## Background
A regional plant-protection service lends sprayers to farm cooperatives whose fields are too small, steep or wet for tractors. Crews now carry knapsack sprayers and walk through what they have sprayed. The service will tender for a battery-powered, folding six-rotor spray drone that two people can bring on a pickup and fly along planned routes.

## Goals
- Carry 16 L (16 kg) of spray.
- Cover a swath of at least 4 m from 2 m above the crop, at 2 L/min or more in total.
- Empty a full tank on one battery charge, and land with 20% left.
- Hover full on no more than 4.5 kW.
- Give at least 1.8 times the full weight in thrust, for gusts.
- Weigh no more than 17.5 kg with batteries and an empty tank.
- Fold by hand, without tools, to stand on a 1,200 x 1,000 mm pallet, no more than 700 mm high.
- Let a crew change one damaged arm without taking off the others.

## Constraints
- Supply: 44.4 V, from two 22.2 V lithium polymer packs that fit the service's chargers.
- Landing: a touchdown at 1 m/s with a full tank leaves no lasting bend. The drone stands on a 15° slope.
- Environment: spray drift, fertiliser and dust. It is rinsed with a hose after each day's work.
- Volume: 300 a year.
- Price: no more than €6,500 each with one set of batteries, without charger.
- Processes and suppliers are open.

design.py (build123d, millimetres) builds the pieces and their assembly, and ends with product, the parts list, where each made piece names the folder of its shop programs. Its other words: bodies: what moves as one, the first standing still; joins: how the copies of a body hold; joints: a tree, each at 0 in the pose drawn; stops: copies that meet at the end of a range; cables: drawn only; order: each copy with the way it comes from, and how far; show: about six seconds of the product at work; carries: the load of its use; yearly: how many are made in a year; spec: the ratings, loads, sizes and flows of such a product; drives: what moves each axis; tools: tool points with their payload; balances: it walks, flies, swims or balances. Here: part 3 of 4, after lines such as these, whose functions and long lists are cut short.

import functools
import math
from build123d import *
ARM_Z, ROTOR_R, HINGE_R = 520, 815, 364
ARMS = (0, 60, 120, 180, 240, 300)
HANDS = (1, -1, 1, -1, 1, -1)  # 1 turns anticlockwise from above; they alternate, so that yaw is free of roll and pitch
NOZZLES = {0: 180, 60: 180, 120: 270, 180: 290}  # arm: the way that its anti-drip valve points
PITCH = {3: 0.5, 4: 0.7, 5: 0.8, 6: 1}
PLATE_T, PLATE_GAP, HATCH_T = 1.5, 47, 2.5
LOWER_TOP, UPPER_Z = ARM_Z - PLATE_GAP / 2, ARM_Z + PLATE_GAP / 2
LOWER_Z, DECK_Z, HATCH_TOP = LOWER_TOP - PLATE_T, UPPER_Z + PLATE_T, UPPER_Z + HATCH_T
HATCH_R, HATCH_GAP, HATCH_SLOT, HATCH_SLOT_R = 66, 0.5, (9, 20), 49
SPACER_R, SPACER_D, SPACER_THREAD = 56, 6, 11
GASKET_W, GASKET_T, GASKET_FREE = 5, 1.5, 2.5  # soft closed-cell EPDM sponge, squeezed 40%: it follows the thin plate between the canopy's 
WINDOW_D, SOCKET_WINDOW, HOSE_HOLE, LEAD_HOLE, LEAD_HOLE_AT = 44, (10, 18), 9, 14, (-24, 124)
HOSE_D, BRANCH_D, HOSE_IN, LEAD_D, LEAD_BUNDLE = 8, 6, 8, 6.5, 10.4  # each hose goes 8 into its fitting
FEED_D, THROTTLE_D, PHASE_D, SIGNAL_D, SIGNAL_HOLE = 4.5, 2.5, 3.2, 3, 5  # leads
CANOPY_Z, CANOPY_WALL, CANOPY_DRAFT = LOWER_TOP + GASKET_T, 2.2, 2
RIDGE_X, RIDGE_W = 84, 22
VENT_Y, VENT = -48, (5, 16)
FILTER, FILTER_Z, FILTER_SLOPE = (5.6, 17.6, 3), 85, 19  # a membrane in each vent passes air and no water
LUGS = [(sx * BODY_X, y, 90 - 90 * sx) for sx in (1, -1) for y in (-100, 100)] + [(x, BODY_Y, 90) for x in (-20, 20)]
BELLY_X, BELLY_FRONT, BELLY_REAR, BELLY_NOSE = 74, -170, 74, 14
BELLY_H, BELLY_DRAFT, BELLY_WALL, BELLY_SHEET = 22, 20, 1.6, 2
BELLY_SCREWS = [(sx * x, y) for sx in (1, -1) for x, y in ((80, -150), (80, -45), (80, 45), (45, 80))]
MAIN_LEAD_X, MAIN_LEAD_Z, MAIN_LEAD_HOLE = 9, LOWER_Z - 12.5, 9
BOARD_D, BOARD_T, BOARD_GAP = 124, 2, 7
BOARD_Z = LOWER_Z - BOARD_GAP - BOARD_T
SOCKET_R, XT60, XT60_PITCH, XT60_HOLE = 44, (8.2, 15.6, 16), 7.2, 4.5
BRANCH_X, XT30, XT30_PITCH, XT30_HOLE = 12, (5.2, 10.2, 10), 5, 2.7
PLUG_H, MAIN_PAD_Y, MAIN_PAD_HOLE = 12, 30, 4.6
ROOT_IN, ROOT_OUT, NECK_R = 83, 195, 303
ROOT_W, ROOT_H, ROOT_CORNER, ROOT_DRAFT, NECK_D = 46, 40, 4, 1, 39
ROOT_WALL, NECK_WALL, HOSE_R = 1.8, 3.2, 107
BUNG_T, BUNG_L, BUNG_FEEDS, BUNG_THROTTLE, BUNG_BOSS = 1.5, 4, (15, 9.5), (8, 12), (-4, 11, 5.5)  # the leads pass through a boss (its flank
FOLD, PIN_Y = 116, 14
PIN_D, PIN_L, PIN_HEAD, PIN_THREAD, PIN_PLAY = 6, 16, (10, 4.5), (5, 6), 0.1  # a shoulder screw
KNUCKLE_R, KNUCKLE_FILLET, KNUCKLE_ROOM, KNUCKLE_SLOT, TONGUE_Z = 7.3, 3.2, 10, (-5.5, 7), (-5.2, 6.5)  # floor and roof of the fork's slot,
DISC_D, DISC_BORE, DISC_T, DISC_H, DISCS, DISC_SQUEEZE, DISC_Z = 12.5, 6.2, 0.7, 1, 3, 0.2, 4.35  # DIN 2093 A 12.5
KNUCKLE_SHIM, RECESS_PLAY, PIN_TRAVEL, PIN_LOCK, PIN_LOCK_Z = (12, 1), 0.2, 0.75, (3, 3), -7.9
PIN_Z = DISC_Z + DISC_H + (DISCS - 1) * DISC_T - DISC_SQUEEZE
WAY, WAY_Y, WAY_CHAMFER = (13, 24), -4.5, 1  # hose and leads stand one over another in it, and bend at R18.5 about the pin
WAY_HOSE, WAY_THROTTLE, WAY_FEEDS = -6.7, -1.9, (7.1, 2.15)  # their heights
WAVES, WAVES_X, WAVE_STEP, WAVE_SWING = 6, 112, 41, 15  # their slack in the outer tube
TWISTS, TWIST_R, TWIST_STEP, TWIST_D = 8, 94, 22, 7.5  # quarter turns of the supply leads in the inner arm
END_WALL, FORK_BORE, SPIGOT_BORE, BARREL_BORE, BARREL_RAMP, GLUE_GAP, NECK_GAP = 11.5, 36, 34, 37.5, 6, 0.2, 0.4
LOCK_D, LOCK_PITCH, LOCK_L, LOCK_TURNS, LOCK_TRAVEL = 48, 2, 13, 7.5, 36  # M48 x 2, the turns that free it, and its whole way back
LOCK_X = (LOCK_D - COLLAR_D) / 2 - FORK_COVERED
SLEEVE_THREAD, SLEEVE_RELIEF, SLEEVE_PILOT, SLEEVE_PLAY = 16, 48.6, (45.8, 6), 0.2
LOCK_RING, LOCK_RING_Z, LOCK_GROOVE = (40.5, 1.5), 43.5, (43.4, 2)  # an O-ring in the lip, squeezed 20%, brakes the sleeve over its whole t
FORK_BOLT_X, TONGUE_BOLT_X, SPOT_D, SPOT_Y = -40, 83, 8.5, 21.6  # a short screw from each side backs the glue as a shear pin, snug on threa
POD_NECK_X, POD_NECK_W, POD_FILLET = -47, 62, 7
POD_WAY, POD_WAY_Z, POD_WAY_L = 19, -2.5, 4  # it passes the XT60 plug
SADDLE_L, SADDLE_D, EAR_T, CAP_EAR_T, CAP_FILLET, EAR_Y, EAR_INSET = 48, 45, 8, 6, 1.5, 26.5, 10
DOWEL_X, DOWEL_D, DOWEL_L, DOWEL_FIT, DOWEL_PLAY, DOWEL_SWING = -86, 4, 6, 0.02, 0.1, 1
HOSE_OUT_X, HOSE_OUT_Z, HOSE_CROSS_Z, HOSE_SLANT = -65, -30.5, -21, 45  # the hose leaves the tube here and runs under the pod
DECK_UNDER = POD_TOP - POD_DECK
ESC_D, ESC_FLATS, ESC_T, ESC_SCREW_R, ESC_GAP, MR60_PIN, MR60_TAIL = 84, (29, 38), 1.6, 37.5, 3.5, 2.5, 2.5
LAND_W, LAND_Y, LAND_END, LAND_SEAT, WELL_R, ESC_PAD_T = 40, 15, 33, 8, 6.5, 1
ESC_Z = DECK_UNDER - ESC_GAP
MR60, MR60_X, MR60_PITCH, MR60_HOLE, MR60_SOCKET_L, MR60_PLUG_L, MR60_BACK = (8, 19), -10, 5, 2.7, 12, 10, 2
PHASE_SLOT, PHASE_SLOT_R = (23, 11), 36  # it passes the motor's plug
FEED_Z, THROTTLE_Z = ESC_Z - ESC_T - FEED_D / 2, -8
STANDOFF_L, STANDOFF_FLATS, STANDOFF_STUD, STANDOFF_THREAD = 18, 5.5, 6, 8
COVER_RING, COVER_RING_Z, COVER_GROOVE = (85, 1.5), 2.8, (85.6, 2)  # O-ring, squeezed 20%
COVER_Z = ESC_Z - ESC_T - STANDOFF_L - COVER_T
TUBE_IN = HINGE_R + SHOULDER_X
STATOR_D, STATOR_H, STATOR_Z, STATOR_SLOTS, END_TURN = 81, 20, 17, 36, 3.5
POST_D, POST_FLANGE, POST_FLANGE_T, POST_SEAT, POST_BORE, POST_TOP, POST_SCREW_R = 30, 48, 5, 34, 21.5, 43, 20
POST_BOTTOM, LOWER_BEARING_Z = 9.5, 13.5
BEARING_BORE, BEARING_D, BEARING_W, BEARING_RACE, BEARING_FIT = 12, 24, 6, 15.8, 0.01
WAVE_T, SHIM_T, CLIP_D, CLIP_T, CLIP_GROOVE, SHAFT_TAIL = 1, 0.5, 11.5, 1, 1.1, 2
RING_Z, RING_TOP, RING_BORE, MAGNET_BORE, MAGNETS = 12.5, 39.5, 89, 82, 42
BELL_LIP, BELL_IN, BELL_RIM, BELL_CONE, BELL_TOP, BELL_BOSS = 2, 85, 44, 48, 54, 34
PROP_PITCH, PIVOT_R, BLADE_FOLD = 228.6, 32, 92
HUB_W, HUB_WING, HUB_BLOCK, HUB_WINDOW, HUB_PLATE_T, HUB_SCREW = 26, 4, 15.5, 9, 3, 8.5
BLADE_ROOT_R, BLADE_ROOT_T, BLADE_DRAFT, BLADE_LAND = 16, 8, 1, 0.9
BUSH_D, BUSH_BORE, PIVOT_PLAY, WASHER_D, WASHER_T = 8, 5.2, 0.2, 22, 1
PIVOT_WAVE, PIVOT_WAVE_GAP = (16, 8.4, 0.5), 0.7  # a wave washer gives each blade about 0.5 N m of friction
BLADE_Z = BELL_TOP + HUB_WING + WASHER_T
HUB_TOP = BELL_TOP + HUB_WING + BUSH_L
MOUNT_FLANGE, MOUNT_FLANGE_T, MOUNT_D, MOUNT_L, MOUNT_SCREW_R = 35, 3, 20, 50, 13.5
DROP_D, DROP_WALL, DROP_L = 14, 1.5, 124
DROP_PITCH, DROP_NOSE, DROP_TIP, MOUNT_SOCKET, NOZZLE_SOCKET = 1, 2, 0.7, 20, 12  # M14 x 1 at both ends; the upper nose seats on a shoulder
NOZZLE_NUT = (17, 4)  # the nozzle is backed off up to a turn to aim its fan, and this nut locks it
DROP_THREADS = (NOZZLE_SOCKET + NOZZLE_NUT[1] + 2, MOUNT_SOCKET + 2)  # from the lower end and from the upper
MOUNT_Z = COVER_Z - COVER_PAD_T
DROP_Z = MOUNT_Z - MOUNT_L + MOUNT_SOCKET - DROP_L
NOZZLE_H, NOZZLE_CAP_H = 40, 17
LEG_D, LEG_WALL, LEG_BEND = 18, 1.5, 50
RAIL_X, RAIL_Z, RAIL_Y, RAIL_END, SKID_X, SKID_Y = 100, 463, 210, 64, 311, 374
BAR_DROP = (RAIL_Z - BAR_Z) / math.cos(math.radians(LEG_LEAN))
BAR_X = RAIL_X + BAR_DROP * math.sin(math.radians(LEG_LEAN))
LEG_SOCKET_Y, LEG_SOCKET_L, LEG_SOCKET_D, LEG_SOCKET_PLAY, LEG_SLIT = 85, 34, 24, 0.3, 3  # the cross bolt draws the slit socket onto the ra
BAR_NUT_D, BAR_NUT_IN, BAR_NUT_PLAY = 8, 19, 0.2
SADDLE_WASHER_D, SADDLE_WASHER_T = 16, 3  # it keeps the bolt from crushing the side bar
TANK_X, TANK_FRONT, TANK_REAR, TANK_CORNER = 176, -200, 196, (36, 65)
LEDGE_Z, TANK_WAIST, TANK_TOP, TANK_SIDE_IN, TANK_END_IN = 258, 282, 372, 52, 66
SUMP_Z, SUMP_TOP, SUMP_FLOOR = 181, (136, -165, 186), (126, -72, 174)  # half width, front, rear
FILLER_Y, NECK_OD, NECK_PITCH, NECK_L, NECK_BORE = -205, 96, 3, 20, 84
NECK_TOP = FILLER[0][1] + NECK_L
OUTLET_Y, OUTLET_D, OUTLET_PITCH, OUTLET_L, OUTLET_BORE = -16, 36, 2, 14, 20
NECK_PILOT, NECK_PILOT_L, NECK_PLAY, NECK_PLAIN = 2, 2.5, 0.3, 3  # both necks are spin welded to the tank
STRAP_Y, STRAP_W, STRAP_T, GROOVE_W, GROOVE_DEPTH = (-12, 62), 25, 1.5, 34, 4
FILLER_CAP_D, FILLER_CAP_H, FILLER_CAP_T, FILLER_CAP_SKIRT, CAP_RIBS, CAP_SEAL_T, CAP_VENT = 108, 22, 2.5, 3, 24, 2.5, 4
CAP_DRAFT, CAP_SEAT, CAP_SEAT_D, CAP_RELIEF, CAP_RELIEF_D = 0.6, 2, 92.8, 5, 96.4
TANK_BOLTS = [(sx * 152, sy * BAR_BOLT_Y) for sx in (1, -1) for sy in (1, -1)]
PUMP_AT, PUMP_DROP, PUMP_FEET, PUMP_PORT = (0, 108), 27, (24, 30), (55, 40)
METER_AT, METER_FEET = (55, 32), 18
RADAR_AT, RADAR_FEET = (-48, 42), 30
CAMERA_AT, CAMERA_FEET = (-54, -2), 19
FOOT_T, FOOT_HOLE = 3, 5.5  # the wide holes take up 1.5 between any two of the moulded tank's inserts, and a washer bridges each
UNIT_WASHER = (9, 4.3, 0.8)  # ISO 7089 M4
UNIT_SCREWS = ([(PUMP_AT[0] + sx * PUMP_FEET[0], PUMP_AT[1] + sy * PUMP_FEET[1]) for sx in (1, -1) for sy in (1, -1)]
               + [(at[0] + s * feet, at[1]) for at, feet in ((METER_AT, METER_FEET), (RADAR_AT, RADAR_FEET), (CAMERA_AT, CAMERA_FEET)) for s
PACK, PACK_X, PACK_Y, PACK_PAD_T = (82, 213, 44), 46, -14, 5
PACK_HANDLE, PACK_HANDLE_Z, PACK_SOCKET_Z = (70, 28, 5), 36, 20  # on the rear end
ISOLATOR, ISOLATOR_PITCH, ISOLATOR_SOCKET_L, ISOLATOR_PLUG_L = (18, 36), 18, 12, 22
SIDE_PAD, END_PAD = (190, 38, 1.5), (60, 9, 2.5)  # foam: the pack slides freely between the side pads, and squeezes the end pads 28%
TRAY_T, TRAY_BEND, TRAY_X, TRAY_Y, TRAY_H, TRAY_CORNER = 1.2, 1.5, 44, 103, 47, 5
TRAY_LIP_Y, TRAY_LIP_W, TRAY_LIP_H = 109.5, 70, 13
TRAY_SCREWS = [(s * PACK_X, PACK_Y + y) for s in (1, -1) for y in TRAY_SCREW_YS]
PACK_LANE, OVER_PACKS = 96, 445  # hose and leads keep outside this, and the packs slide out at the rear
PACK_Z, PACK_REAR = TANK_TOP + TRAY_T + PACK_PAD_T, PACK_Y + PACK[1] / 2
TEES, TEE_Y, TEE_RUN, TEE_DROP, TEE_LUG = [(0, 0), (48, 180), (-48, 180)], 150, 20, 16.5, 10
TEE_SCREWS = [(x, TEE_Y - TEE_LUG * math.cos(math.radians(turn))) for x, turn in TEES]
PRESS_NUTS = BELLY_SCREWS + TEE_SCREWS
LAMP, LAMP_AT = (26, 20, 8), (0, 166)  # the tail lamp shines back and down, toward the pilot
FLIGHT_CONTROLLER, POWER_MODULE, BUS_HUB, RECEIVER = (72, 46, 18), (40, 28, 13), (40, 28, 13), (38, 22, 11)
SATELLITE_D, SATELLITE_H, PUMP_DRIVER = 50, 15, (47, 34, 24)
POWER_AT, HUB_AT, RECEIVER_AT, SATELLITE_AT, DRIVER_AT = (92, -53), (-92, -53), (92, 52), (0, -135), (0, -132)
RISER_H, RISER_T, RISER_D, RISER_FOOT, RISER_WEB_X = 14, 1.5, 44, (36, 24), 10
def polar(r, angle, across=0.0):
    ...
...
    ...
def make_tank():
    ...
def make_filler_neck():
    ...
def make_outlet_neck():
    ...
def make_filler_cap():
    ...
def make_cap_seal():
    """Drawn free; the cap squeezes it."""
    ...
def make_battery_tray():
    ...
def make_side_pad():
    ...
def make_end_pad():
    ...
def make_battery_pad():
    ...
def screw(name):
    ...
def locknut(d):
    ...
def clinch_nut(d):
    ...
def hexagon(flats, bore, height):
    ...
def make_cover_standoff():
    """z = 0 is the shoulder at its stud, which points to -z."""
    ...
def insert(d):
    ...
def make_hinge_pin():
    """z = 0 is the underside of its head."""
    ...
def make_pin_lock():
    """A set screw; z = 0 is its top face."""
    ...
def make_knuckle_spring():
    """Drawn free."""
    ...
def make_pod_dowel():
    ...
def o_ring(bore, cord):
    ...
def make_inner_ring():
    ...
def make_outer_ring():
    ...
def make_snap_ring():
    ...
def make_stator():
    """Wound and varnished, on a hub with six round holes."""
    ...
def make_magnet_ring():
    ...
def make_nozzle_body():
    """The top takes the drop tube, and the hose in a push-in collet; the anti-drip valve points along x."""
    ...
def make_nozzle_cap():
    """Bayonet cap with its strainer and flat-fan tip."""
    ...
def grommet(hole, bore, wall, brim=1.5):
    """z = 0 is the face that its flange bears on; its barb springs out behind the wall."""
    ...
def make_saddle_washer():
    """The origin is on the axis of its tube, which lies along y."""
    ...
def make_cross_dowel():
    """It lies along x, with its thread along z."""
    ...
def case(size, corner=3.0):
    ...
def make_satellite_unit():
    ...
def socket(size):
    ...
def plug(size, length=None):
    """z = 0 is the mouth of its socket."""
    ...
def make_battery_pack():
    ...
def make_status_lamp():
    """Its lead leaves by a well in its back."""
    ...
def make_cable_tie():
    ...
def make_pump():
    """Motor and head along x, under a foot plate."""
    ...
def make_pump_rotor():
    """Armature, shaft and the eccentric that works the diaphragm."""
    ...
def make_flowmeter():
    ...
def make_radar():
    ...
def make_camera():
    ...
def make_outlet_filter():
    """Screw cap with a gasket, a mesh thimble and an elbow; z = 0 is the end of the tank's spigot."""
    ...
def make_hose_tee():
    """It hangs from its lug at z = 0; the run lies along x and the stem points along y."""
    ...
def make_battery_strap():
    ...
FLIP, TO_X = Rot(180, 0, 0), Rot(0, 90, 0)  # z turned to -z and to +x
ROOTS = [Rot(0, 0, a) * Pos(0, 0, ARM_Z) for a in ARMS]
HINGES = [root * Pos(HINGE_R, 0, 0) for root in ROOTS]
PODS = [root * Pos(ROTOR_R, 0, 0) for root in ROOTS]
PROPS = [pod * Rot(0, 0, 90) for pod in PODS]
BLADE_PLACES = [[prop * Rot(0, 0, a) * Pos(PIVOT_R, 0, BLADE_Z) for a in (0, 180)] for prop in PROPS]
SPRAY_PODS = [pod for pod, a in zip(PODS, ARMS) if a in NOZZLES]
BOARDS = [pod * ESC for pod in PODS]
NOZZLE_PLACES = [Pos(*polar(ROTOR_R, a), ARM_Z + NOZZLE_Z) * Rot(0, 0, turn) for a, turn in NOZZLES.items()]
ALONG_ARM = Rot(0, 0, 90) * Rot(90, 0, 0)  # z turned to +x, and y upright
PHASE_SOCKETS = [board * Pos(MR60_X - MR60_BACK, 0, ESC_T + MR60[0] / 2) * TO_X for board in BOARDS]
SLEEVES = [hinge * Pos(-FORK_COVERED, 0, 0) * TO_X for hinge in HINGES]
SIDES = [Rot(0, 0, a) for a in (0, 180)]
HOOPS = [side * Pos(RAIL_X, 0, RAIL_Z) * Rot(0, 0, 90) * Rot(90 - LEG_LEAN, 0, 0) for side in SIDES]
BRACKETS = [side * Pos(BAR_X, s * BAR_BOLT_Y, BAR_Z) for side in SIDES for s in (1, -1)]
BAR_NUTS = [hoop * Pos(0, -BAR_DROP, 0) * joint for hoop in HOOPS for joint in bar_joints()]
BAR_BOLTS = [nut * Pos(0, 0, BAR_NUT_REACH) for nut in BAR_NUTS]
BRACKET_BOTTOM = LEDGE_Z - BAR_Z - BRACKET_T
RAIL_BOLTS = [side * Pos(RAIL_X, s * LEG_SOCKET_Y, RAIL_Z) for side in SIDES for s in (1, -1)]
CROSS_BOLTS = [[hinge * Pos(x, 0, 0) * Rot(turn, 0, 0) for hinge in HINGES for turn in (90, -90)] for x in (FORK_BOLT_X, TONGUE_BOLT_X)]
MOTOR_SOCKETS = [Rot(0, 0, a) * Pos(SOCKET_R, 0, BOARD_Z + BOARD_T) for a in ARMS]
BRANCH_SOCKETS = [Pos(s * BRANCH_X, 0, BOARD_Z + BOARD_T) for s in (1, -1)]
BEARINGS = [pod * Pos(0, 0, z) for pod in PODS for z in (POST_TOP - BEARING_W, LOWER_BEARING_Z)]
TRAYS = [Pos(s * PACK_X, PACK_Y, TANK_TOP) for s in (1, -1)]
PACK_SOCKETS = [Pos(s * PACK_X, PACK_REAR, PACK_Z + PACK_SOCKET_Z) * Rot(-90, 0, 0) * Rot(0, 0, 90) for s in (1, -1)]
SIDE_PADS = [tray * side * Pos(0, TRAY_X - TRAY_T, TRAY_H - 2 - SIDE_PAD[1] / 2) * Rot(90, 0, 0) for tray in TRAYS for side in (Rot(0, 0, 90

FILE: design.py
END_PADS = [tray * side * Pos(0, TRAY_LIP_Y - TRAY_T, TRAY_LIP_H - END_PAD[1] / 2) * Rot(90, 0, 0) for tray in TRAYS for side in SIDES]
BELLY_WALL_Y = BELLY_REAR - (LOWER_Z - MAIN_LEAD_Z - MAIN_LEAD_HOLE / 2 - 1) * tan(BELLY_DRAFT)
CAP_TOP = NECK_TOP + CAP_SEAL_T + FILLER_CAP_T


def spread(frames, points, z, turn=Rot(0, 0, 0)):
    """One place for each point in each frame."""
    return [frame * Pos(x, y, z) * turn for frame in frames for x, y in points]


def level(points, z, turn=Rot(0, 0, 0)):
    return spread([Pos()], points, z, turn)


def copies(piece, places):
    return [place * piece for place in places]


# Screws: standard, and places. All are stainless, for the spray and the compass. Those into metal go in with medium thread lock, and the through bolts have locknuts.
# The motor screws, cover screws and standoffs are bedded in sealant, which closes their holes in the pod
SCREWS = {
    "Root screw": ("ISO4762 M4x55", level(ROOT_SCREWS, DECK_Z)),
    "Board screw": ("ISO7380 M3x20", level(SPACERS, BOARD_Z, FLIP)),
    "Hatch screw": ("ISO7380 M3x10", level(SPACERS, HATCH_TOP)),
    "Lug screw": ("ISO7380 M3x8", level(LUG_SCREWS, LOWER_Z, FLIP)),
    "Canopy screw": ("ISO7380 M3x8", [Pos(x, y, CANOPY_Z) * Rot(0, 0, a) * canopy_screw_seat() for x, y, a in LUGS]),
    "Belly screw": ("ISO7380 M3x6", level(BELLY_SCREWS, LOWER_Z - BELLY_WALL, FLIP)),
    "Tee screw": ("ISO4762 M3x8", level(TEE_SCREWS, LOWER_Z - 4, FLIP)),
    "Leg screw": ("ISO7380 M4x8", spread(RAIL_BOLTS, LEG_SCREWS, LOWER_TOP - RAIL_Z)),
    "Post screw": ("ISO4762 M4x60", spread(RAIL_BOLTS, BRACE_SCREWS, DECK_Z - RAIL_Z)),
    "Bar bolt": ("ISO7380 M5x35", spread(BAR_BOLTS, [(0, 0)], LEG_D / 2 + SADDLE_WASHER_T)),
    "Rail bolt": ("ISO7380 M4x30", [p * TO_X * Pos(0, 0, LEG_SOCKET_D / 2) for p in RAIL_BOLTS]),
    "Bracket bolt": ("ISO7380 M5x35", spread(BRACKETS, [(0, 0)], LEG_D / 2 + SADDLE_WASHER_T)),
    "Tank bolt": ("ISO4762 M6x16", spread(BRACKETS, [(TANK_BOLTS[0][0] - BAR_X, 0)], BRACKET_BOTTOM, FLIP)),
    "Tray screw": ("ISO7380 M4x8", level(TRAY_SCREWS, TANK_TOP + TRAY_T)),
    "Unit screw": ("ISO4762 M4x10", level(UNIT_SCREWS, SUMP_Z - FOOT_T - UNIT_WASHER[2], FLIP)),
    "Fork bolt": ("ISO7380 M4x8", spread(CROSS_BOLTS[0], [(0, 0)], SPOT_Y)),
    "Tongue bolt": ("ISO7380 M4x5", spread(CROSS_BOLTS[1], [(0, 0)], SPOT_Y)),
    "Pod clamp screw": ("ISO4762 M4x14", spread(PODS, EAR_SCREWS, CAP_EAR_T)),
    "Motor screw": ("ISO10642 M4x8", spread(PODS, POST_SCREWS, DECK_UNDER, FLIP)),
    "Cover screw": ("ISO7380 M3x8", spread(PODS, COVER_SCREWS, COVER_Z, FLIP)),
    "Mount screw": ("ISO4762 M3x6", spread(SPRAY_PODS, MOUNT_SCREWS, MOUNT_Z - MOUNT_FLANGE_T, FLIP)),
    "Pivot bolt": ("ISO7380 M5x25", spread(PROPS, PIVOTS, BELL_TOP, FLIP)),
    "Propeller screw": ("ISO4762 M4x25", spread(PROPS, HUB_SCREWS, HUB_TOP + HUB_PLATE_T)),
}


def screws(name):
    standard, places = SCREWS[name]
    return copies(screw(standard), places)


if __name__ == "__main__":
    centre = [(0, 0)]
    assembly = Compound(children=[
        Pos(0, 0, LOWER_Z) * make_lower_plate(),  # Lower plate-1
        Pos(0, 0, UPPER_Z) * make_upper_plate(),  # Upper plate-1
        Pos(0, 0, UPPER_Z) * make_hatch(),  # Hatch-1
        *copies(make_hatch_spacer(), level(SPACERS, LOWER_TOP)),  # Hatch spacer
        *copies(ring(SPACER_D, 3.2, BOARD_GAP), level(SPACERS, BOARD_Z + BOARD_T)),  # Board sleeve
        *copies(clinch_nut(3), level(PRESS_NUTS, LOWER_TOP)),  # Press nut
        *copies(clinch_nut(4), level(ROOT_SCREWS, LOWER_Z, FLIP)),  # Root nut
        Pos(0, 0, BOARD_Z) * make_distribution_board(),  # Distribution board-1
        *copies(socket(XT60), MOTOR_SOCKETS),  # Motor socket
        *copies(plug(XT60), spread(MOTOR_SOCKETS, centre, XT60[2])),  # Motor plug
        *copies(socket(XT30), BRANCH_SOCKETS),  # Branch socket
        *copies(plug(XT30), spread(BRANCH_SOCKETS, centre, XT30[2])),  # Branch plug
        Pos(0, 0, LOWER_Z) * make_belly(),  # Belly-1
        Pos(0, 0, LOWER_TOP - (GASKET_FREE - GASKET_T) / 2) * make_canopy_gasket(),  # Canopy gasket-1
        *copies(make_canopy_lug(), [Pos(x, y, LOWER_TOP) * Rot(0, 0, a) for x, y, a in LUGS]),  # Canopy lug
        Pos(0, 0, CANOPY_Z) * make_canopy(),  # Canopy-1
        *copies(make_vent_filter(), level([(s * RIDGE_X, VENT_Y) for s in (1, -1)], CANOPY_Z + FILTER_Z, Rot(FILTER_SLOPE, 0, 0))),  # Vent filter
        Pos(*LEAD_HOLE_AT, LOWER_Z) * grommet(LEAD_HOLE, LEAD_BUNDLE, PLATE_T),  # Lead grommet-1
        *copies(grommet(MAIN_LEAD_HOLE, LEAD_D, 5.5, 1), level([(s * MAIN_LEAD_X, BELLY_WALL_Y) for s in (1, -1)], MAIN_LEAD_Z, Rot(90, 0, 0))),  # Belly grommet

        *copies(grommet(HOSE_HOLE, BRANCH_D, PLATE_T, 0.9), level([polar(HOSE_R, a) for a in NOZZLES], LOWER_Z)),  # Hose grommet
        Pos(*LAMP_AT, LOWER_TOP) * FLIP * grommet(SIGNAL_HOLE, SIGNAL_D, PLATE_T, 1),  # Lamp grommet-1
        *copies(make_hose_tee(), [Pos(x, TEE_Y, LOWER_Z) * Rot(0, 0, turn) for x, turn in TEES]),  # Hose tee
        Pos(0, 0, HATCH_TOP) * case(FLIGHT_CONTROLLER),  # Flight controller-1
        Pos(*POWER_AT, DECK_Z) * Rot(0, 0, -30) * case(POWER_MODULE),  # Power module-1
        Pos(*HUB_AT, DECK_Z) * Rot(0, 0, 30) * case(BUS_HUB),  # Bus hub-1
        Pos(*RECEIVER_AT, DECK_Z) * Rot(0, 0, 30) * case(RECEIVER),  # Receiver-1
        Pos(*LAMP_AT, LOWER_Z) * FLIP * make_status_lamp(),  # Status lamp-1
        Pos(*SATELLITE_AT, DECK_Z) * make_compass_riser(),  # Compass riser-1
        Pos(*SATELLITE_AT, DECK_Z + RISER_H) * make_satellite_unit(),  # Satellite unit-1
        Pos(*DRIVER_AT, LOWER_TOP) * case(PUMP_DRIVER),  # Pump driver-1
        *copies(make_inner_arm(), ROOTS),  # Inner arm
        *copies(make_arm_bung(), spread(ROOTS, [(ROOT_IN, 0)], 0, ALONG_ARM)),  # Arm bung
        *copies(grommet(HOSE_HOLE, BRANCH_D, ROOT_WALL, 0.9), level([polar(HOSE_R, a) for a in NOZZLES], ARM_Z - ROOT_H / 2)),  # Floor grommet
        *copies(grommet(HOSE_HOLE, 0, ROOT_WALL, 0.9), level([polar(HOSE_R, a) for a in ARMS if a not in NOZZLES], ARM_Z - ROOT_H / 2)),  # Floor plug
        *copies(make_arm_boot(), [root * Pos(wall_radius(a), 0, 0) for root, a in zip(ROOTS, ARMS)]),  # Arm boot
        *copies(make_hinge_fork(), HINGES),  # Hinge fork
        *copies(make_hinge_pin(), spread(HINGES, [(0, PIN_Y)], PIN_Z)),  # Hinge pin
        *copies(make_pin_lock(), spread(HINGES, [(0, PIN_Y + PIN_D / 2 + PIN_LOCK[1])], PIN_LOCK_Z, Rot(-90, 0, 0))),  # Pin lock
        *copies(ring(KNUCKLE_SHIM[0], PIN_D + PIN_PLAY, KNUCKLE_SHIM[1]), spread(HINGES, [(0, PIN_Y)], KNUCKLE_SLOT[0])),  # Knuckle shim
        *copies(make_knuckle_spring(), [hinge * Pos(0, PIN_Y, DISC_Z + n * DISC_T) for hinge in HINGES for n in range(DISCS)]),  # Knuckle spring
        *copies(o_ring(*LOCK_RING), spread(SLEEVES, centre, LOCK_RING_Z)),  # Lock ring
        *copies(make_hinge_tongue(), HINGES),  # Hinge tongue
        *copies(make_tube_collar(), HINGES),  # Tube collar
        *copies(make_lock_sleeve(), SLEEVES),  # Lock sleeve
        *copies(make_outer_tube(), spread(ROOTS, [(TUBE_IN, 0)], 0)),  # Outer tube
        *copies(make_pod_housing(), PODS),  # Pod housing
        *copies(make_pod_dowel(), spread(PODS, [(DOWEL_X, 0)], -SADDLE_D / 2)),  # Pod dowel
        *copies(make_pod_cap(), PODS),  # Pod cap
        *copies(make_pod_cover(), spread(PODS, centre, COVER_Z)),  # Pod cover
        *copies(o_ring(*COVER_RING), spread(PODS, centre, COVER_Z + COVER_RING_Z)),  # Cover ring
        *copies(make_thermal_pad(), spread(PODS, centre, ESC_Z)),  # Thermal pad
        *copies(ring(SPACER_D, 3.2, ESC_PAD_T), spread(BOARDS, ESC_SCREWS, -ESC_PAD_T)),  # Controller spacer
        *copies(make_motor_controller(), BOARDS),  # Motor controller
        *copies(make_cover_standoff(), spread(BOARDS, ESC_SCREWS, ESC_T)),  # Cover standoff
        *copies(make_phase_socket(), PHASE_SOCKETS),  # Phase socket
        *copies(plug((*MR60, MR60_SOCKET_L), MR60_PLUG_L), spread(PHASE_SOCKETS, centre, MR60_SOCKET_L)),  # Phase plug
        *copies(make_phase_grommet(), spread(PODS, [(0, -PHASE_SLOT_R)], DECK_UNDER)),  # Phase grommet
        *copies(make_pod_grommet(), spread(PODS, [(POD_NECK_X, 0)], POD_WAY_Z, ALONG_ARM)),  # Pod grommet
        *copies(make_saddle_grommet(), spread(PODS, [(HOSE_OUT_X, 0)], -SADDLE_D / 2)),  # Saddle grommet
        *copies(make_cable_tie(), spread(PODS, [(POD_NECK_X + POD_WAY_L + 1.5, 0)], FEED_Z, ALONG_ARM)),  # Cable tie
        *copies(make_stator_post(), PODS),  # Stator post
        *copies(make_stator(), spread(PODS, centre, STATOR_Z)),  # Stator
        *copies(make_outer_ring(), BEARINGS),  # Bearing outer ring
        *copies(make_inner_ring(), BEARINGS),  # Bearing inner ring
        *copies(ring(BEARING_RACE, BEARING_BORE + 0.2, WAVE_T), spread(PODS, centre, POST_TOP)),  # Wave washer
        *copies(ring(BEARING_RACE, BEARING_BORE + 0.1, SHIM_T), spread(PODS, centre, LOWER_BEARING_Z - SHIM_T)),  # Shim
        *copies(make_snap_ring(), spread(PODS, centre, LOWER_BEARING_Z - SHIM_T - CLIP_T)),  # Snap ring
        *copies(make_rotor_shaft(), PROPS),  # Rotor shaft
        *copies(make_bell(), PROPS),  # Bell
        *copies(make_magnet_ring(), spread(PROPS, centre, RING_Z)),  # Magnet ring
        *copies(make_propeller_hub(), spread(PROPS, centre, BELL_TOP)),  # Propeller hub
        *copies(make_hub_plate(), spread(PROPS, centre, HUB_TOP)),  # Hub plate
        *copies(make_pivot_bush(), spread(PROPS, PIVOTS, BELL_TOP + HUB_WING)),  # Pivot bush
        *copies(ring(WASHER_D, BUSH_D + PIVOT_PLAY, WASHER_T), spread(PROPS, PIVOTS, BELL_TOP + HUB_WING)),  # Lower blade washer
        *copies(ring(WASHER_D, BUSH_D + PIVOT_PLAY, WASHER_T), spread(PROPS, PIVOTS, BLADE_Z + BLADE_ROOT_T)),  # Upper blade washer
        *copies(ring(*PIVOT_WAVE), spread(PROPS, PIVOTS, HUB_TOP - PIVOT_WAVE_GAP)),  # Pivot spring
        *copies(locknut(5), spread(PROPS, PIVOTS, HUB_TOP + HUB_PLATE_T)),  # Pivot nut
        *copies(make_blade_insert(), sum(BLADE_PLACES, [])),  # Blade insert
        *copies(make_blade_cw(), [p for pair, hand in zip(BLADE_PLACES, HANDS) if hand < 0 for p in pair]),  # Blade CW
        *copies(make_blade_ccw(), [p for pair, hand in zip(BLADE_PLACES, HANDS) if hand > 0 for p in pair]),  # Blade CCW
        *copies(make_drop_mount(), spread(SPRAY_PODS, centre, MOUNT_Z)),  # Drop mount
        *copies(make_drop_tube(), spread(SPRAY_PODS, centre, DROP_Z)),  # Drop tube
        *copies(hexagon(NOZZLE_NUT[0], DROP_D, NOZZLE_NUT[1]), NOZZLE_PLACES),  # Nozzle nut
        *copies(make_nozzle_body(), NOZZLE_PLACES),  # Nozzle body
        *copies(make_nozzle_cap(), spread(NOZZLE_PLACES, centre, -NOZZLE_H)),  # Nozzle cap
        *copies(make_hoop(), HOOPS),  # Hoop
        *copies(make_side_bar(), spread(HOOPS, [(0, -BAR_DROP)], 0)),  # Side bar
        *copies(make_cross_dowel(), BAR_NUTS),  # Cross dowel
        *copies(make_leg_socket(), RAIL_BOLTS),  # Leg socket
        *copies(make_leg_post(), spread(RAIL_BOLTS, centre, LOWER_TOP - RAIL_Z)),  # Leg post
        *copies(locknut(4), [p * TO_X * FLIP * Pos(0, 0, LEG_SOCKET_D / 2) for p in RAIL_BOLTS]),  # Rail nut
        *copies(make_tank_bracket(), BRACKETS),  # Tank bracket
        *copies(make_saddle_washer(), BRACKETS + BAR_BOLTS),  # Saddle washer
        *copies(locknut(5), spread(BRACKETS, centre, BRACKET_BOTTOM, FLIP)),  # Bracket nut
        Location() * make_tank(),  # Tank-1
        *copies(insert(6), level(TANK_BOLTS, LEDGE_Z, FLIP)),  # Ledge insert
        *copies(insert(4), level(TRAY_SCREWS, TANK_TOP)),  # Tray insert
        *copies(insert(4), level(UNIT_SCREWS, SUMP_Z, FLIP)),  # Sump insert
        Pos(0, FILLER_Y, NECK_TOP - NECK_L) * make_filler_neck(),  # Filler neck-1
        Pos(0, OUTLET_Y, SUMP_Z) * FLIP * make_outlet_neck(),  # Outlet neck-1
        Pos(0, FILLER_Y, CAP_TOP) * make_filler_cap(),  # Filler cap-1
        Pos(0, FILLER_Y, NECK_TOP - 0.25) * make_cap_seal(),  # Cap seal-1
        Pos(0, FILLER_Y, CAP_TOP) * FLIP * grommet(CAP_VENT, 1.5, FILLER_CAP_T, 1),  # Vent valve-1
        Pos(0, OUTLET_Y, SUMP_Z - OUTLET_L) * make_outlet_filter(),  # Outlet filter-1
        Pos(*PUMP_AT, SUMP_Z) * make_pump(),  # Pump-1
        Pos(*PUMP_AT, SUMP_Z - PUMP_DROP) * make_pump_rotor(),  # Pump rotor-1
        Pos(*METER_AT, SUMP_Z) * make_flowmeter(),  # Flowmeter-1
        Pos(*RADAR_AT, SUMP_Z) * make_radar(),  # Terrain radar-1
        Pos(*CAMERA_AT, SUMP_Z) * make_camera(),  # Camera-1
        *copies(ring(*UNIT_WASHER), level(UNIT_SCREWS, SUMP_Z - FOOT_T, FLIP)),  # Unit washer
        *copies(make_battery_tray(), TRAYS),  # Battery tray
        *copies(make_battery_pad(), spread(TRAYS, centre, TRAY_T)),  # Battery pad
        *copies(make_side_pad(), SIDE_PADS),  # Side pad
        *copies(make_end_pad(), END_PADS),  # End pad
        *copies(make_battery_pack(), spread(TRAYS, centre, PACK_Z - TANK_TOP)),  # Battery pack
        *copies(socket((*ISOLATOR, ISOLATOR_SOCKET_L)), PACK_SOCKETS),  # Isolator socket
        *copies(plug((*ISOLATOR, ISOLATOR_SOCKET_L), ISOLATOR_PLUG_L), spread(PACK_SOCKETS, centre, ISOLATOR_SOCKET_L)),  # Isolator plug
        *copies(make_battery_strap(), spread(TRAYS, [(0, y - PACK_Y) for y in STRAP_Y], 0)),  # Battery strap
        *screws("Root screw"),  # Root screw
        *screws("Board screw"),  # Board screw
        *screws("Hatch screw"),  # Hatch screw
        *screws("Lug screw"),  # Lug screw
        *screws("Canopy screw"),  # Canopy screw
        *screws("Belly screw"),  # Belly screw
        *screws("Tee screw"),  # Tee screw
        *screws("Leg screw"),  # Leg screw
        *screws("Post screw"),  # Post screw
        *screws("Bar bolt"),  # Bar bolt
        *screws("Rail bolt"),  # Rail bolt
        *screws("Bracket bolt"),  # Bracket bolt
        *screws("Tank bolt"),  # Tank bolt
        *screws("Tray screw"),  # Tray screw
        *screws("Unit screw"),  # Unit screw
        *screws("Fork bolt"),  # Fork bolt
        *screws("Tongue bolt"),  # Tongue bolt
        *screws("Pod clamp screw"),  # Pod clamp screw
        *screws("Motor screw"),  # Motor screw
        *screws("Cover screw"),  # Cover screw
        *screws("Mount screw"),  # Mount screw
        *screws("Pivot bolt"),  # Pivot bolt
        *screws("Propeller screw"),  # Propeller screw
    ])


# ---- The product ----

SIX = range(1, len(ARMS) + 1)
UP, DOWN = [0, 0, 1], [0, 0, -1]
ANODISED, GUNMETAL, SLATE, SILVER = (f"{colour} anodised" for colour in ("#2b2b2d", "#6c6d70", "#4c4d51", "#9b9b98"))
CARBON, BLACK, MILKY = "#353537 plastic", "black plastic", "#dededc plastic"


def each(name, count):
    return [f"{name}-{n}" for n in range(1, count + 1)]


def of(name, k, per=1):
    """The copies of a piece that belong to the k-th arm, hoop or nozzle."""
    return [f"{name}-{(k - 1) * per + n}" for n in range(1, per + 1)]


def every(name):
    return each(name, len(SCREWS[name][1]))


def blades(k):
    hand = HANDS[k - 1]
    return of("Blade CCW" if hand > 0 else "Blade CW", HANDS[:k].count(hand), 2)


def spray(k):
    """Which drop tube hangs under arm k; 0 for none."""
    return list(NOZZLES).index(ARMS[k - 1]) + 1 if ARMS[k - 1] in NOZZLES else 0


def floor_seal(k):
    """What closes the hose's hole in arm k."""
    return f"Floor grommet-{spray(k)}" if spray(k) else f"Floor plug-{sum(not spray(n) for n in range(1, k + 1))}"


def point(frame, x=0.0, y=0.0, z=0.0):
    return [round(v, 3) for v in (frame * Pos(x, y, z)).position]


def way(angle):
    return [*(round(v, 6) for v in polar(1, angle)), 0]


def made(name, material, finish, **more):
    return {name: {"folder": name.lower().replace(" ", "_"), "material": material, "finish": finish, **more}}


def bought(name, what, finish, material, grams, **more):
    return {name: {"bought": what, "finish": finish, "material": material, "grams": grams, **more}}


def thread(male, d, pitch, start, end):
    return {"male": male, "d": d, "pitch": pitch, "from": list(start), "to": list(end)}


def tapped(places, d, z0, z1):
    return [thread(False, d, PITCH[d], (x, y, z0), (x, y, z1)) for x, y in places]


MOTOR, NOZZLE, PUMP = "frameless outrunner motor 8120, 100 rpm/V, 44.4 V 80 A", "nozzle body with 6 mm push-in inlet, anti-drip valve, bayonet cap and flat-fan tip 110-015", "brushed motor 12 V 60 W with diaphragm pump head, 5 L/min, bypass type with relief valve"
XT60_PAIR, XT30_PAIR, MR60_PAIR = "XT60H connector pair 60 A, 120 A peak", "XT30U connector pair 30 A", "MR60 three-pole connector pair, angled for a board, 30 A, 60 A peak"
ISOLATOR_PAIR, PLATE = "two-pole anti-spark connector pair with 9 mm pins, 180 A, 400 A peak", "#353537 anodised"
pieces = {
    **made("Lower plate", "aluminium 6061-T6", PLATE), **made("Upper plate", "aluminium 6061-T6", PLATE), **made("Hatch", "phenolic laminate", CARBON),
    **made("Hatch spacer", "aluminium 6061-T6", "aluminium"), **bought("Board sleeve", "nylon spacer 3.2 x 6 x 7", BLACK, "PA6", 0.2),
    **made("Distribution board", "FR4", "#1c1c1c plastic"), **made("Motor controller", "FR4", "#17603a plastic"),
    **made("Belly", "ASA", "#8b8b88 plastic"), **made("Canopy", "ASA", "#3431d8 plastic"),
    **made("Canopy gasket", "foam", "black rubber"), **made("Canopy lug", "aluminium 6063-T6", ANODISED), **made("Compass riser", "PA12", BLACK),
    **bought("Vent filter", "self-adhesive ePTFE membrane vent on a foam rim, IP67", "black rubber", "foam", 0.1),
    **made("Inner arm", "aluminium A356", "#353537 paint"), **made("Arm boot", "rubber EPDM", "black rubber"),
    **made("Hinge fork", "aluminium 7075-T6", GUNMETAL, threads=[thread(True, LOCK_D, LOCK_PITCH, (LOCK_X + LOCK_L, 0, 0), (LOCK_X, 0, 0))]),
    **made("Hinge tongue", "aluminium 7075-T6", GUNMETAL), **made("Tube collar", "aluminium 6061-T6", GUNMETAL),
    **made("Lock sleeve", "aluminium 6061-T6", SLATE, threads=[thread(False, LOCK_D, LOCK_PITCH, (0, 0, 0), (0, 0, SLEEVE_THREAD))]),
    **made("Outer tube", "aluminium 7075-T6", PLATE),
    **made("Pod housing", "aluminium 6061-T6", GUNMETAL), **made("Pod cap", "aluminium 6063-T6", SLATE),
    **made("Pod cover", "aluminium 6061-T6", GUNMETAL), **bought("Thermal pad", "two-part silicone gap filler, 3.5 W/m K, dispensed and cured in place", "#9aa3b5 rubber", "silicone", 2),
    **made("Pod grommet", "rubber EPDM", "black rubber"), **made("Phase grommet", "rubber EPDM", "black rubber"),
    **made("Saddle grommet", "rubber EPDM", "black rubber"), **made("Arm bung", "rubber EPDM", "black rubber"),
    **made("Stator post", "aluminium 6061-T6", ANODISED), **made("Rotor shaft", "stainless steel 303", "stainless steel"), **made("Bell", "aluminium 6061-T6", ANODISED),
    **made("Propeller hub", "aluminium 6061-T6", SLATE), **made("Hub plate", "aluminium 6061-T6", SLATE), **made("Pivot bush", "stainless steel 303", "stainless steel"),
    **made("Blade CW", "PA6-GF30", CARBON), **made("Blade CCW", "PA6-GF30", CARBON), **made("Blade insert", "aluminium 6061-T6", GUNMETAL),
    **made("Drop mount", "aluminium 6061-T6", ANODISED, threads=[thread(False, DROP_D, DROP_PITCH, (0, 0, -MOUNT_L), (0, 0, MOUNT_SOCKET - DROP_NOSE - MOUNT_L))]),
    **made("Drop tube", "aluminium 6061-T6", ANODISED, threads=[thread(True, DROP_D, DROP_PITCH, (0, 0, a), (0, 0, b)) for a, b in ((DROP_NOSE, DROP_THREADS[0]), (DROP_L - DROP_NOSE, DROP_L - DROP_THREADS[1]))]),
    **made("Hoop", "aluminium 6061-T6", "black paint"), **made("Side bar", "aluminium 7075-T6", "#1c1c1d anodised"), **made("Leg post", "aluminium 6063-T6", "aluminium"),
    **made("Leg socket", "aluminium 6063-T6", ANODISED), **made("Tank bracket", "aluminium 6063-T6", ANODISED),
    **made("Tank", "HDPE", MILKY),
    **made("Filler neck", "HDPE", MILKY, threads=[thread(True, NECK_OD, NECK_PITCH, (0, 0, NECK_L), (0, 0, NECK_PLAIN))]),
    **made("Outlet neck", "HDPE", MILKY, threads=[thread(True, OUTLET_D, OUTLET_PITCH, (0, 0, OUTLET_L), (0, 0, NECK_PLAIN))]),
    **made("Filler cap", "PP", "#2b2b2d plastic", threads=[thread(False, NECK_OD, NECK_PITCH, (0, 0, -FILLER_CAP_H), (0, 0, -FILLER_CAP_T - CAP_SEAT - CAP_RELIEF))]),
    **made("Cap seal", "rubber FKM", "black rubber"), **made("Battery tray", "aluminium 5052-H32", SILVER),
    **made("Battery pad", "foam", "black rubber"), **made("Side pad", "foam", "black rubber"), **made("End pad", "foam", "black rubber"),
    **bought("Stator", MOTOR, "copper", "steel", 300), **bought("Magnet ring", MOTOR, ANODISED, "steel", 140),
    "Bearing outer ring": {"bought": "BEARING 6901"}, "Bearing inner ring": {"bought": "BEARING 6901"},  # 2RS: with rubber seals
    **bought("Wave washer", "wave spring washer 12.2 x 15.8, free height 1.8, stainless", "stainless steel", "stainless spring steel 301", 0.2, flexible=True),
    **bought("Shim", "shim ring 12 x 16 x 0.5, stainless", "stainless steel", "stainless steel 304", 0.3),  # drawn no wider than the inner ring
    **bought("Snap ring", "circlip DIN 471 for a 12 mm shaft, stainless", "stainless steel", "stainless spring steel 301", 0.5, flexible=True),
    **bought("Lower blade washer", "nylon thrust washer 8.2 x 22 x 1", "white plastic", "PA6", 0.4), **bought("Upper blade washer", "nylon thrust washer 8.2 x 22 x 1", "white plastic", "PA6", 0.4),
    **bought("Hinge pin", "shoulder screw 6 x 16 with M5 x 6, hardened stainless", "stainless steel", "stainless steel 420", 7,
             threads=[thread(True, PIN_THREAD[0], PITCH[PIN_THREAD[0]], (0, 0, -PIN_L - PIN_THREAD[1]), (0, 0, -PIN_L))]),
    **bought("Knuckle spring", "disc spring DIN 2093 A 12.5, stainless", "stainless steel", "stainless spring steel 301", 0.5, flexible=True),
    **bought("Knuckle shim", "shim ring 6 x 12 x 1, stainless", "stainless steel", "stainless spring steel 301", 0.7), "Pin lock": {"bought": "ISO4026 M{}x{} A2".format(*PIN_LOCK)},
    "Lock ring": {"bought": "ORING {}x{}".format(*LOCK_RING)}, "Cover ring": {"bought": "ORING {}x{}".format(*COVER_RING)}, "Pod dowel": {"bought": f"ISO2338 {DOWEL_D}x{DOWEL_L}"},
    "Press nut": {"bought": "CLINCH M3"}, "Root nut": {"bought": "CLINCH M4"}, "Pivot spring": {"bought": "DIN137 M8"}, "Unit washer": {"bought": "ISO7089 M4 A2"},
    "Rail nut": {"bought": "ISO10511 M4 stainless"}, "Pivot nut": {"bought": "ISO7040 M5 stainless"}, "Bracket nut": {"bought": "ISO7040 M5 stainless"},
    **bought("Controller spacer", "aluminium spacer 3.2 x 6 x 1", "aluminium", "aluminium", 0.1), **bought("Saddle washer", "saddle washer M5 for 18 mm tube", BLACK, "PA6", 0.8),
    **bought("Cover standoff", "hexagon standoff M3 x 18, male and female, aluminium", "aluminium", "aluminium", 1.4,
             threads=[thread(True, 3, PITCH[3], (0, 0, -STANDOFF_STUD), (0, 0, 0)), *tapped([(0, 0)], 3, STANDOFF_L, STANDOFF_L - STANDOFF_THREAD)]),
    **bought("Cross dowel", "cross dowel M5, 8 x 18, stainless", "stainless steel", "stainless steel 303", 6, threads=tapped([(0, 0)], 5, BAR_NUT_D / 2, -BAR_NUT_D / 2)),
    **bought("Nozzle nut", "thin locknut M14 x 1, 17 across flats, stainless", "stainless steel", "stainless steel 304", 3, threads=[thread(False, DROP_D, DROP_PITCH, (0, 0, 0), (0, 0, NOZZLE_NUT[1]))]),
    "Ledge insert": {"bought": "INSERT M6x10"}, "Tray insert": {"bought": "INSERT M4x8"}, "Sump insert": {"bought": "INSERT M4x8"},
    **bought("Hose grommet", "grommet 6 x 9", "black rubber", "rubber EPDM", 0.3), **bought("Belly grommet", "grommet 6.5 x 9", "black rubber", "rubber EPDM", 0.3),
    **bought("Lead grommet", "grommet 10.4 x 14", "black rubber", "rubber EPDM", 0.5), **bought("Lamp grommet", "grommet 3 x 5", "black rubber", "rubber EPDM", 0.1),
    **bought("Floor grommet", "grommet 6 x 9", "black rubber", "rubber EPDM", 0.3), **bought("Floor plug", "blind grommet 9", "black rubber", "rubber EPDM", 0.4),
    **bought("Vent valve", "duckbill valve for a 4 mm hole, opens inward at 5 mbar", "black rubber", "rubber FKM", 0.1),
    **bought("Cable tie", "cable tie 2.5 x 100", BLACK, "PA6", 0.3, flexible=True),  # drawn as a ring without its head
    **bought("Nozzle body", NOZZLE, BLACK, "acetal (POM)", 28, threads=[thread(False, DROP_D, DROP_PITCH, (0, 0, 0), (0, 0, -NOZZLE_SOCKET))]),
    **bought("Nozzle cap", NOZZLE, "#d8221e plastic", "acetal (POM)", 7),
    **bought("Outlet filter", "tank outlet cap with gasket, 50 mesh filter and 8 mm elbow", BLACK, "PP", 24, threads=[thread(False, OUTLET_D, OUTLET_PITCH, (0, 0, 10), (0, 0, 0))]),
    **bought("Pump", PUMP, BLACK, "PA6-GF30", 290), **bought("Pump rotor", PUMP, "steel", "steel", 110),
    **bought("Flowmeter", "electromagnetic flowmeter 5 V, 8 mm hose unions", BLACK, "PA6-GF30", 45), **bought("Hose tee", "push-in tee 8 mm with mounting lug and 6 mm reducers", BLACK, "acetal (POM)", 10),
    **bought("Terrain radar", "terrain radar 24 GHz, CAN, 5 V 1.5 W", BLACK, "PC", 65), **bought("Camera", "FPV camera 5 V 1 W", BLACK, "PC", 30),
    **bought("Flight controller", "agricultural flight controller with gyroscopes, accelerometers and barometer, 5 V 4 W", "#3c4148 paint", "aluminium", 85),
    **bought("Power module", "power module 60 V to 5 V 5 A", BLACK, "aluminium", 35), **bought("Bus hub", "CAN bus hub 5 V", BLACK, "ABS", 18),
    **bought("Receiver", "radio receiver with video link, 5 V 2 W", BLACK, "ABS", 20), **bought("Status lamp", "status lamp module 5 V 1 W, sealed", "clear", "PC", 10),
    **bought("Satellite unit", "satellite receiver with compass, 5 V", BLACK, "ABS", 40), **bought("Pump driver", "pump driver 15 to 60 V in, 12 V 6 A out", BLACK, "aluminium", 72),
    **bought("Motor socket", XT60_PAIR, "#f0c020 plastic", "PA6", 3.5), **bought("Motor plug", XT60_PAIR, "#f0c020 plastic", "PA6", 4),
    **bought("Branch socket", XT30_PAIR, "#f0c020 plastic", "PA6", 1), **bought("Branch plug", XT30_PAIR, "#f0c020 plastic", "PA6", 1),
    **bought("Phase socket", MR60_PAIR, "#f0c020 plastic", "PA6", 3.5), **bought("Phase plug", MR60_PAIR, "#f0c020 plastic", "PA6", 3.5),
    **bought("Isolator socket", ISOLATOR_PAIR, BLACK, "PA6", 16), **bought("Isolator plug", ISOLATOR_PAIR, "#c02820 plastic", "PA6", 20),
    **bought("Battery pack", "lithium polymer battery 6S 22.2 V 12000 mAh 18C, 30C for 10 s, with handle, charge protection and thermistor", "#141415 plastic", "PVC", 1750),
    **bought("Battery strap", "hook-and-loop battery strap 25 mm", "#77777a fabric", "fabric", 14, flexible=True),
    **{name: {"bought": f"{standard} A2"} for name, (standard, places) in SCREWS.items()},
}

bodies, joints, stops, drives = {"frame": ["Lower plate-1"], "filler cap": ["Filler cap-1", "Cap seal-1", "Vent valve-1"], "pump rotor": ["Pump rotor-1"]}, [], [], []
PLATE_GROMMETS = ["Lead grommet-1", *each("Hose grommet", len(NOZZLES))]
joins = [
    *[[name, "Lower plate-1", "press"] for name in each("Press nut", len(PRESS_NUTS)) + each("Root nut", len(ROOT_SCREWS))],
    *[[name, "Distribution board-1", "solder"] for name in each("Motor socket", 6) + each("Branch socket", 2)],
    *[[name, "Tank-1", "press"] for name in each("Ledge insert", 4) + each("Tray insert", 4) + each("Sump insert", len(UNIT_SCREWS))],  # knurled and melted in
    *[[f"{name}-1", "Upper plate-1", "glue"] for name in ("Power module", "Bus hub", "Receiver", "Compass riser")], ["Satellite unit-1", "Compass riser-1", "glue"],  # on foam tape, which is left out
    ["Flight controller-1", "Hatch-1", "glue"], ["Pump driver-1", "Lower plate-1", "glue"], ["Status lamp-1", "Lower plate-1", "glue"],  # likewise on foam tape
    *[[f"Isolator socket-{k}", f"Battery pack-{k}", "glue"] for k in (1, 2)],  # potted into the pack's end by its maker
    ["Canopy gasket-1", "Lower plate-1", "glue"], ["Cap seal-1", "Filler cap-1", "press"],
    ["Filler neck-1", "Tank-1", "weld"], ["Outlet neck-1", "Tank-1", "weld"],  # spin welds
    *[[name, f"Battery tray-{k}", "glue"] for k in (1, 2) for name in [f"Battery pad-{k}", *of("Side pad", k, 2), *of("End pad", k, 2)]],
    *[[f"Drop tube-{s}", f"Drop mount-{s}", "glue"] for s in range(1, len(NOZZLES) + 1)],  # thread lock
    # Every grommet, and the vent valve, is squeezed into its hole and held by its barb
    *[[name, "Lower plate-1", "press"] for name in ["Lamp grommet-1", *PLATE_GROMMETS]], *[[name, "Belly-1", "press"] for name in each("Belly grommet", 2)],
    *[[name, "Canopy-1", "glue"] for name in each("Vent filter", 2)], ["Vent valve-1", "Filler cap-1", "press"],
    *[[strap, f"Battery tray-{k}", "tie"] for k in (1, 2) for strap in of("Battery strap", k, 2)],  # closed by buckle and hooks, drawn as a plain loop
]


def stowed(k):
    """Blades laid along the arm, and the sleeve run back."""
    return {f"blade {k}a": 90, f"blade {k}b": -90, f"lock {k}.slide": LOCK_TRAVEL}


def ahead(k, n):
    return (k + n - 1) % len(ARMS) + 1

for k, a in zip(SIX, ARMS):
    arm, rotor, s = f"outer arm {k}", f"rotor {k}", spray(k)
    one = lambda *names: [f"{name}-{k}" for name in names]
    bodies[arm] = (one("Hinge tongue", "Tube collar", "Outer tube", "Pod dowel", "Pod grommet", "Phase grommet", "Saddle grommet", "Cable tie", "Pod housing", "Pod cap", "Pod cover", "Cover ring")
                   + one("Thermal pad", "Motor controller", "Phase socket", "Phase plug", "Stator post", "Stator")
                   + of("Knuckle spring", k, DISCS) + [c for name in ("Tongue bolt", "Bearing outer ring") for c in of(name, k, 2)] + of("Pod clamp screw", k, 4) + of("Motor screw", k, 4)
                   + [c for name in ("Cover screw", "Cover standoff", "Controller spacer") for c in of(name, k, 3)]
                   + ([f"{name}-{s}" for name in ("Drop mount", "Drop tube", "Nozzle nut", "Nozzle body", "Nozzle cap")] + of("Mount screw", s, 2) if s else []))
    bodies[f"sleeve {k}"] = one("Lock sleeve", "Lock ring")
    bodies[rotor] = (one("Bell", "Magnet ring", "Rotor shaft", "Wave washer", "Shim", "Snap ring", "Propeller hub", "Hub plate") + of("Propeller screw", k, 4)
                     + [c for name in ("Bearing inner ring", "Pivot bolt", "Pivot nut", "Pivot bush", "Pivot spring", "Lower blade washer", "Upper blade washer") for c in of(name, k, 2)])
    # The arms fold together, all the same way round, to 1015 x 891: those ahead make room first. The sleeve locks an arm open, and the disc springs keep it folded
    room = {**stowed(k), **stowed(ahead(k, 1)), **stowed(ahead(k, 2)), **stowed(ahead(k, 3)), f"fold {ahead(k, 3)}": 60, f"fold {ahead(k, 2)}": 100, f"fold {ahead(k, 1)}": 113}
    joints += [
        {"name": f"fold {k}", "type": "hinge", "on": "frame", "moves": arm, "at": point(HINGES[k - 1], y=PIN_Y), "axis": UP, "range": [0, FOLD], "after": room,
         "holds_by": [of("Knuckle spring", k, DISCS)[-1], f"Hinge pin-{k}"]},
        # The sleeve turns and slides on the tongue, where it is captive; its thread takes the fork
        {"name": f"lock {k}", "type": "turn-slide", "on": arm, "moves": f"sleeve {k}", "at": point(HINGES[k - 1]), "axis": way(a), "range": [0, LOCK_TRAVEL],
         "holds_by": one("Lock ring", "Hinge tongue")},
        {"name": rotor, "type": "hinge", "on": arm, "moves": rotor, "at": point(PODS[k - 1], z=STATOR_Z), "axis": [0, 0, HANDS[k - 1]]},
    ]
    stops += [{"joint": f"fold {k}", "at": at, "between": one("Hinge tongue", "Hinge fork")} for at in (0, FOLD)]
    stops += [{"joint": f"lock {k}.slide", "at": at, "between": one("Lock sleeve", name)} for at, name in ((0, "Hinge tongue"), (LOCK_TRAVEL, "Tube collar"))]
    # 100 rpm/V is 0.095 N m/A, and 4440 rpm unloaded. A rotor lifts 60 N, its share when full, with 2.15 N m at 2700 rpm, and 120 N with 4.2 N m at 3900 rpm.
    drives.append({"joint": rotor, "by": one("Stator", "Magnet ring"), "rated": 2.6, "peak": 5, "speed": 4440 * 6, "brake": False})
    for side, name, eye, place, washer in zip("ab", blades(k), of("Blade insert", k, 2), BLADE_PLACES[k - 1], of("Upper blade washer", k, 2)):
        joint = f"blade {k}{side}"
        bodies[joint] = [name, eye]
        joins.append([name, eye, "overmould"])
        joints.append({"name": joint, "type": "hinge", "on": rotor, "moves": joint, "at": point(place), "axis": UP, "range": [-BLADE_FOLD, BLADE_FOLD], "holds_by": [washer, name]})
        stops += [{"joint": joint, "at": at, "between": [name, f"Propeller hub-{k}"]} for at in (-BLADE_FOLD, BLADE_FOLD)]
    joins += [
        [*one("Inner arm", "Hinge fork"), "glue"], [*one("Outer tube", "Hinge tongue"), "glue"], [*one("Pod dowel", "Pod housing"), "press"], [*one("Phase socket", "Motor controller"), "solder"],
        [*one("Pod cap", "Outer tube"), "clamp"], [*one("Stator", "Stator post"), "glue"], [*one("Magnet ring", "Bell"), "glue"], [*one("Rotor shaft", "Bell"), "press"],
        *[[c, f"Stator post-{k}", "press"] for c in of("Bearing outer ring", k, 2)],
        *[[c, f"Rotor shaft-{k}", "press"] for c in of("Bearing inner ring", k, 2)],  # a push fit that the wave washer can slide
        [*one("Tube collar", "Outer tube"), "glue"], [*one("Snap ring", "Rotor shaft"), "snap"],
        [*one("Arm boot", "Inner arm"), "clamp"],
        *[[c, f"Pod housing-{k}", "press"] for c in one("Pod grommet", "Phase grommet", "Saddle grommet")], [*one("Cable tie", "Pod grommet"), "tie"],
        *[[c, f"Inner arm-{k}", "press"] for c in (f"Arm bung-{k}", floor_seal(k))], [*one("Thermal pad", "Pod housing"), "glue"],  # the gap filler cures onto the land
    ]

joints += [
    {"name": "pump", "type": "hinge", "on": "frame", "moves": "pump rotor", "at": [*PUMP_AT, SUMP_Z - PUMP_DROP], "axis": [1, 0, 0]},
    {"name": "filler", "type": "screw", "on": "frame", "moves": "filler cap", "at": [0, FILLER_Y, NECK_TOP], "axis": UP, "pitch": NECK_PITCH, "range": [0, 1800], "comes_out": True},
]
drives.append({"joint": "pump", "by": ["Pump-1", "Pump rotor-1"], "rated": 0.14, "peak": 0.3, "speed": 3000 * 6, "brake": False})


def cable(d, finish, *corners):
    """Straight runs between corners (body, place), bent at three diameters' radius and a little more."""
    through, places = [], [Vector(*p) for body, p in corners]
    legs = [b - a for a, b in zip(places, places[1:])]
    mark = lambda body, p, leg: through.append([body, [round(v, 2) for v in p], [round(v, 4) for v in leg.normalized()]])
    mark(corners[0][0], places[0], legs[0])
    for (body, _), p, before, after in zip(corners[1:], places[1:], legs, legs[1:]):
        reach = 3.05 * d * tan(before.get_angle(after) / 2)
        for q, leg in ((p - before.normalized() * reach, before), (p + after.normalized() * reach, after)):
            if math.dist(tuple(q), through[-1][1]) > 1.5 and (q - places[-1]).length > 1.5:
                mark(body, q, leg)
    mark(corners[-1][0], places[-1], legs[-1])
    return {"d": d, "finish": finish, "through": through}


def fixed(*places):
    return [("frame", p) for p in places]


def along_arm(k, d, z, last_y=0.0):
    """Through the fold, then in waves through the tube: these give 45 of slack or more, and the fold takes 38."""
    hinge, arm, swing = HINGES[k - 1], f"outer arm {k}", WAVE_SWING + 0.8 * d
    waves = [(WAVES_X + WAVE_STEP * n, swing * (-1) ** n) for n in range(WAVES)]
    corners = [(END_WALL, WAY_Y), (WAVES_X - 30, WAY_Y), *waves, (waves[-1][0] + 25, last_y)]
    return [*fixed(point(hinge, -70, WAY_Y, z), point(hinge, -END_WALL, WAY_Y, z)), *[(arm, point(hinge, x, y, z)) for x, y in corners]]


def twisted(root, side):
    """One of an arm's two supply leads, from the bung to the neck: they are twisted, so that their field doesn't reach the compass."""
    high, low = sum(BUNG_FEEDS) / 2, WAY_FEEDS[1] + TWIST_D / 2
    turns = [(n, *polar(side * TWIST_D / 2, 90 + 90 * n)) for n in range(1, TWISTS + 1)]
    return [point(root, TWIST_R + TWIST_STEP * n, y, z + high + (low - high) * n / TWISTS) for n, y, z in turns]


def under_controller(a, across, z):
    """From the flight controller's flank, out and down through a slot of the hatch."""
    frame = Rot(0, 0, a)
    r = next(r for r in range(60) if abs(polar(r, a, across)[0]) >= FLIGHT_CONTROLLER[0] / 2 or abs(polar(r, a, across)[1]) >= FLIGHT_CONTROLLER[1] / 2)
    return [point(frame, r - 0.5, across, DECK_Z + 10), point(frame, HATCH_SLOT_R, across, DECK_Z + 10), point(frame, HATCH_SLOT_R, across, z)]


def behind_tank(n):
    """The n-th lead through the lower plate, aside from the packs' way out, and down the back of the tank."""
    (x, y), (dx, dy) = LEAD_HOLE_AT, polar(3.6, 72 * n)
    side, z, back = dx - PACK_LANE, OVER_PACKS - dx, TANK_REAR + 10 + dy
    return [(x + dx, y + dy, LOWER_TOP + 16), (x + dx, y + dy, z), (side, y + dy, z), (side, back, TANK_WAIST + 8), (side, back, LEDGE_Z - 14)]


# Supply
#   44.4 V: two 6S packs, 216 A and 360 A for 10 s, with no cut-off in flight. Each has an anti-spark socket; the aircraft's two plugs put them in series.
#   Pulling either plug isolates them, and there is no other stop circuit. 8 AWG to the distribution board.
#   44.4 V: six motor controllers, 16 A each in hover and 55 A at peak, 330 A in all; each has two 12 AWG leads to an XT60 plug, an MR60 socket for its motor,
#   and a three-core throttle lead on which it reports current and voltage. By these the flight controller lets the sum pass 180 A for 10 s only, and lands on a low pack.
#   44.4 V: power module (fuse 3 A) and pump driver (fuse 5 A), each on an XT30 socket.
#   12 V 6 A: from the pump driver to the pump; the flight controller sets it by a pulse lead.
#   5 V 5 A: from the power module to the flight controller, which feeds receiver, satellite unit, lamp, flowmeter and bus hub in their own cables;
#   the hub feeds the radar, and the receiver the camera. The motors have no brakes or encoders.
# Liquid: outlet filter, flowmeter, pump and three tees in 8 mm hose; four black 6 mm branches inside the arms, under the pods and in the drop tubes, each giving 0.6 L/min at 3 bar.
# The tees' reducers, the small plugs of the signal leads and the braided sleeve over each arm's leads at its fold are left out
RED, DARK, GREY, HOSE = "#b02420 rubber", "black rubber", "#9a9a9a rubber", "#cfd6d8 plastic"
PLUG_TOP, BRANCH_TOP = BOARD_Z + BOARD_T + XT60[2] + PLUG_H, BOARD_Z + BOARD_T + XT30[2] + PLUG_H * XT30[2] / XT60[2]
UNIT_Z, TEE_Z, TOP_Z = SUMP_Z - PUMP_DROP, LOWER_Z - TEE_DROP, DECK_Z + 6
POLE_Y, POLE_Z, INNER_POLE, OUTER_POLE = PACK_REAR + ISOLATOR_SOCKET_L + ISOLATOR_PLUG_L, PACK_Z + PACK_SOCKET_Z, PACK_X - ISOLATOR_PITCH / 2, PACK_X + ISOLATOR_PITCH / 2
DRIVER_REAR, TEE_SEAT, UNION_SEAT, PUMP_SEAT = DRIVER_AT[1] + PUMP_DRIVER[1] / 2, TEE_RUN - HOSE_IN, 24 - HOSE_IN, PUMP_PORT[1] - HOSE_IN
cables = [cable(LEAD_D, RED, *fixed(*[(s * INNER_POLE, POLE_Y + dy, POLE_Z) for s, dy in ((1, 0), (1, 22), (-1, 22), (-1, 0))]))]
for n, (s, colour) in enumerate(((1, RED), (-1, DARK))):
    x, pair, behind = s * MAIN_LEAD_X, s * (LEAD_D + 0.5) / 2, POLE_Y + 29
    cables += [
        # The battery leads run back along the packs' link and rise side by side, so that their loop is small
        cable(LEAD_D, colour, *fixed((s * OUTER_POLE, POLE_Y, POLE_Z), (s * OUTER_POLE, behind, POLE_Z), (pair, behind, POLE_Z),
                                     *[(u, y, MAIN_LEAD_Z) for u, y in ((pair, POLE_Y + 6), (pair, BELLY_REAR + 34), (x, BELLY_REAR + 12), (x, MAIN_PAD_Y))])),
        cable(2, colour, *fixed((BRANCH_X, s * XT30_PITCH / 2, BRANCH_TOP), (BRANCH_X, s * XT30_PITCH / 2, UPPER_Z - 8), (*polar(HATCH_SLOT_R, 300, s * 1.5 - 3), UPPER_Z - 8),
                                (*polar(HATCH_SLOT_R, 300, s * 1.5 - 3), TOP_Z), (*polar(70, 330, -8 - s * 2), TOP_Z), (*polar(86.2, 330, -8 - s * 2), TOP_Z))),
        cable(2, colour, *fixed((-BRANCH_X, s * XT30_PITCH / 2, BRANCH_TOP), (-BRANCH_X, s * XT30_PITCH / 2, BRANCH_TOP + 10 + s * 1.5), (-8, -30, BRANCH_TOP + 10 + s * 1.5), (-8, DRIVER_REAR, BRANCH_TOP + 6 + s * 1.5))),
        cable(2.2, colour, *fixed((6.5, DRIVER_REAR, LOWER_TOP + 18 + s * 1.5), (6.5, 75, LOWER_TOP + 18 + s * 1.5), *behind_tank(n), (-74, 172, UNIT_Z + s * 5), (-74, PUMP_AT[1], UNIT_Z + s * 5), (-58, PUMP_AT[1], UNIT_Z + s * 5))),
    ]
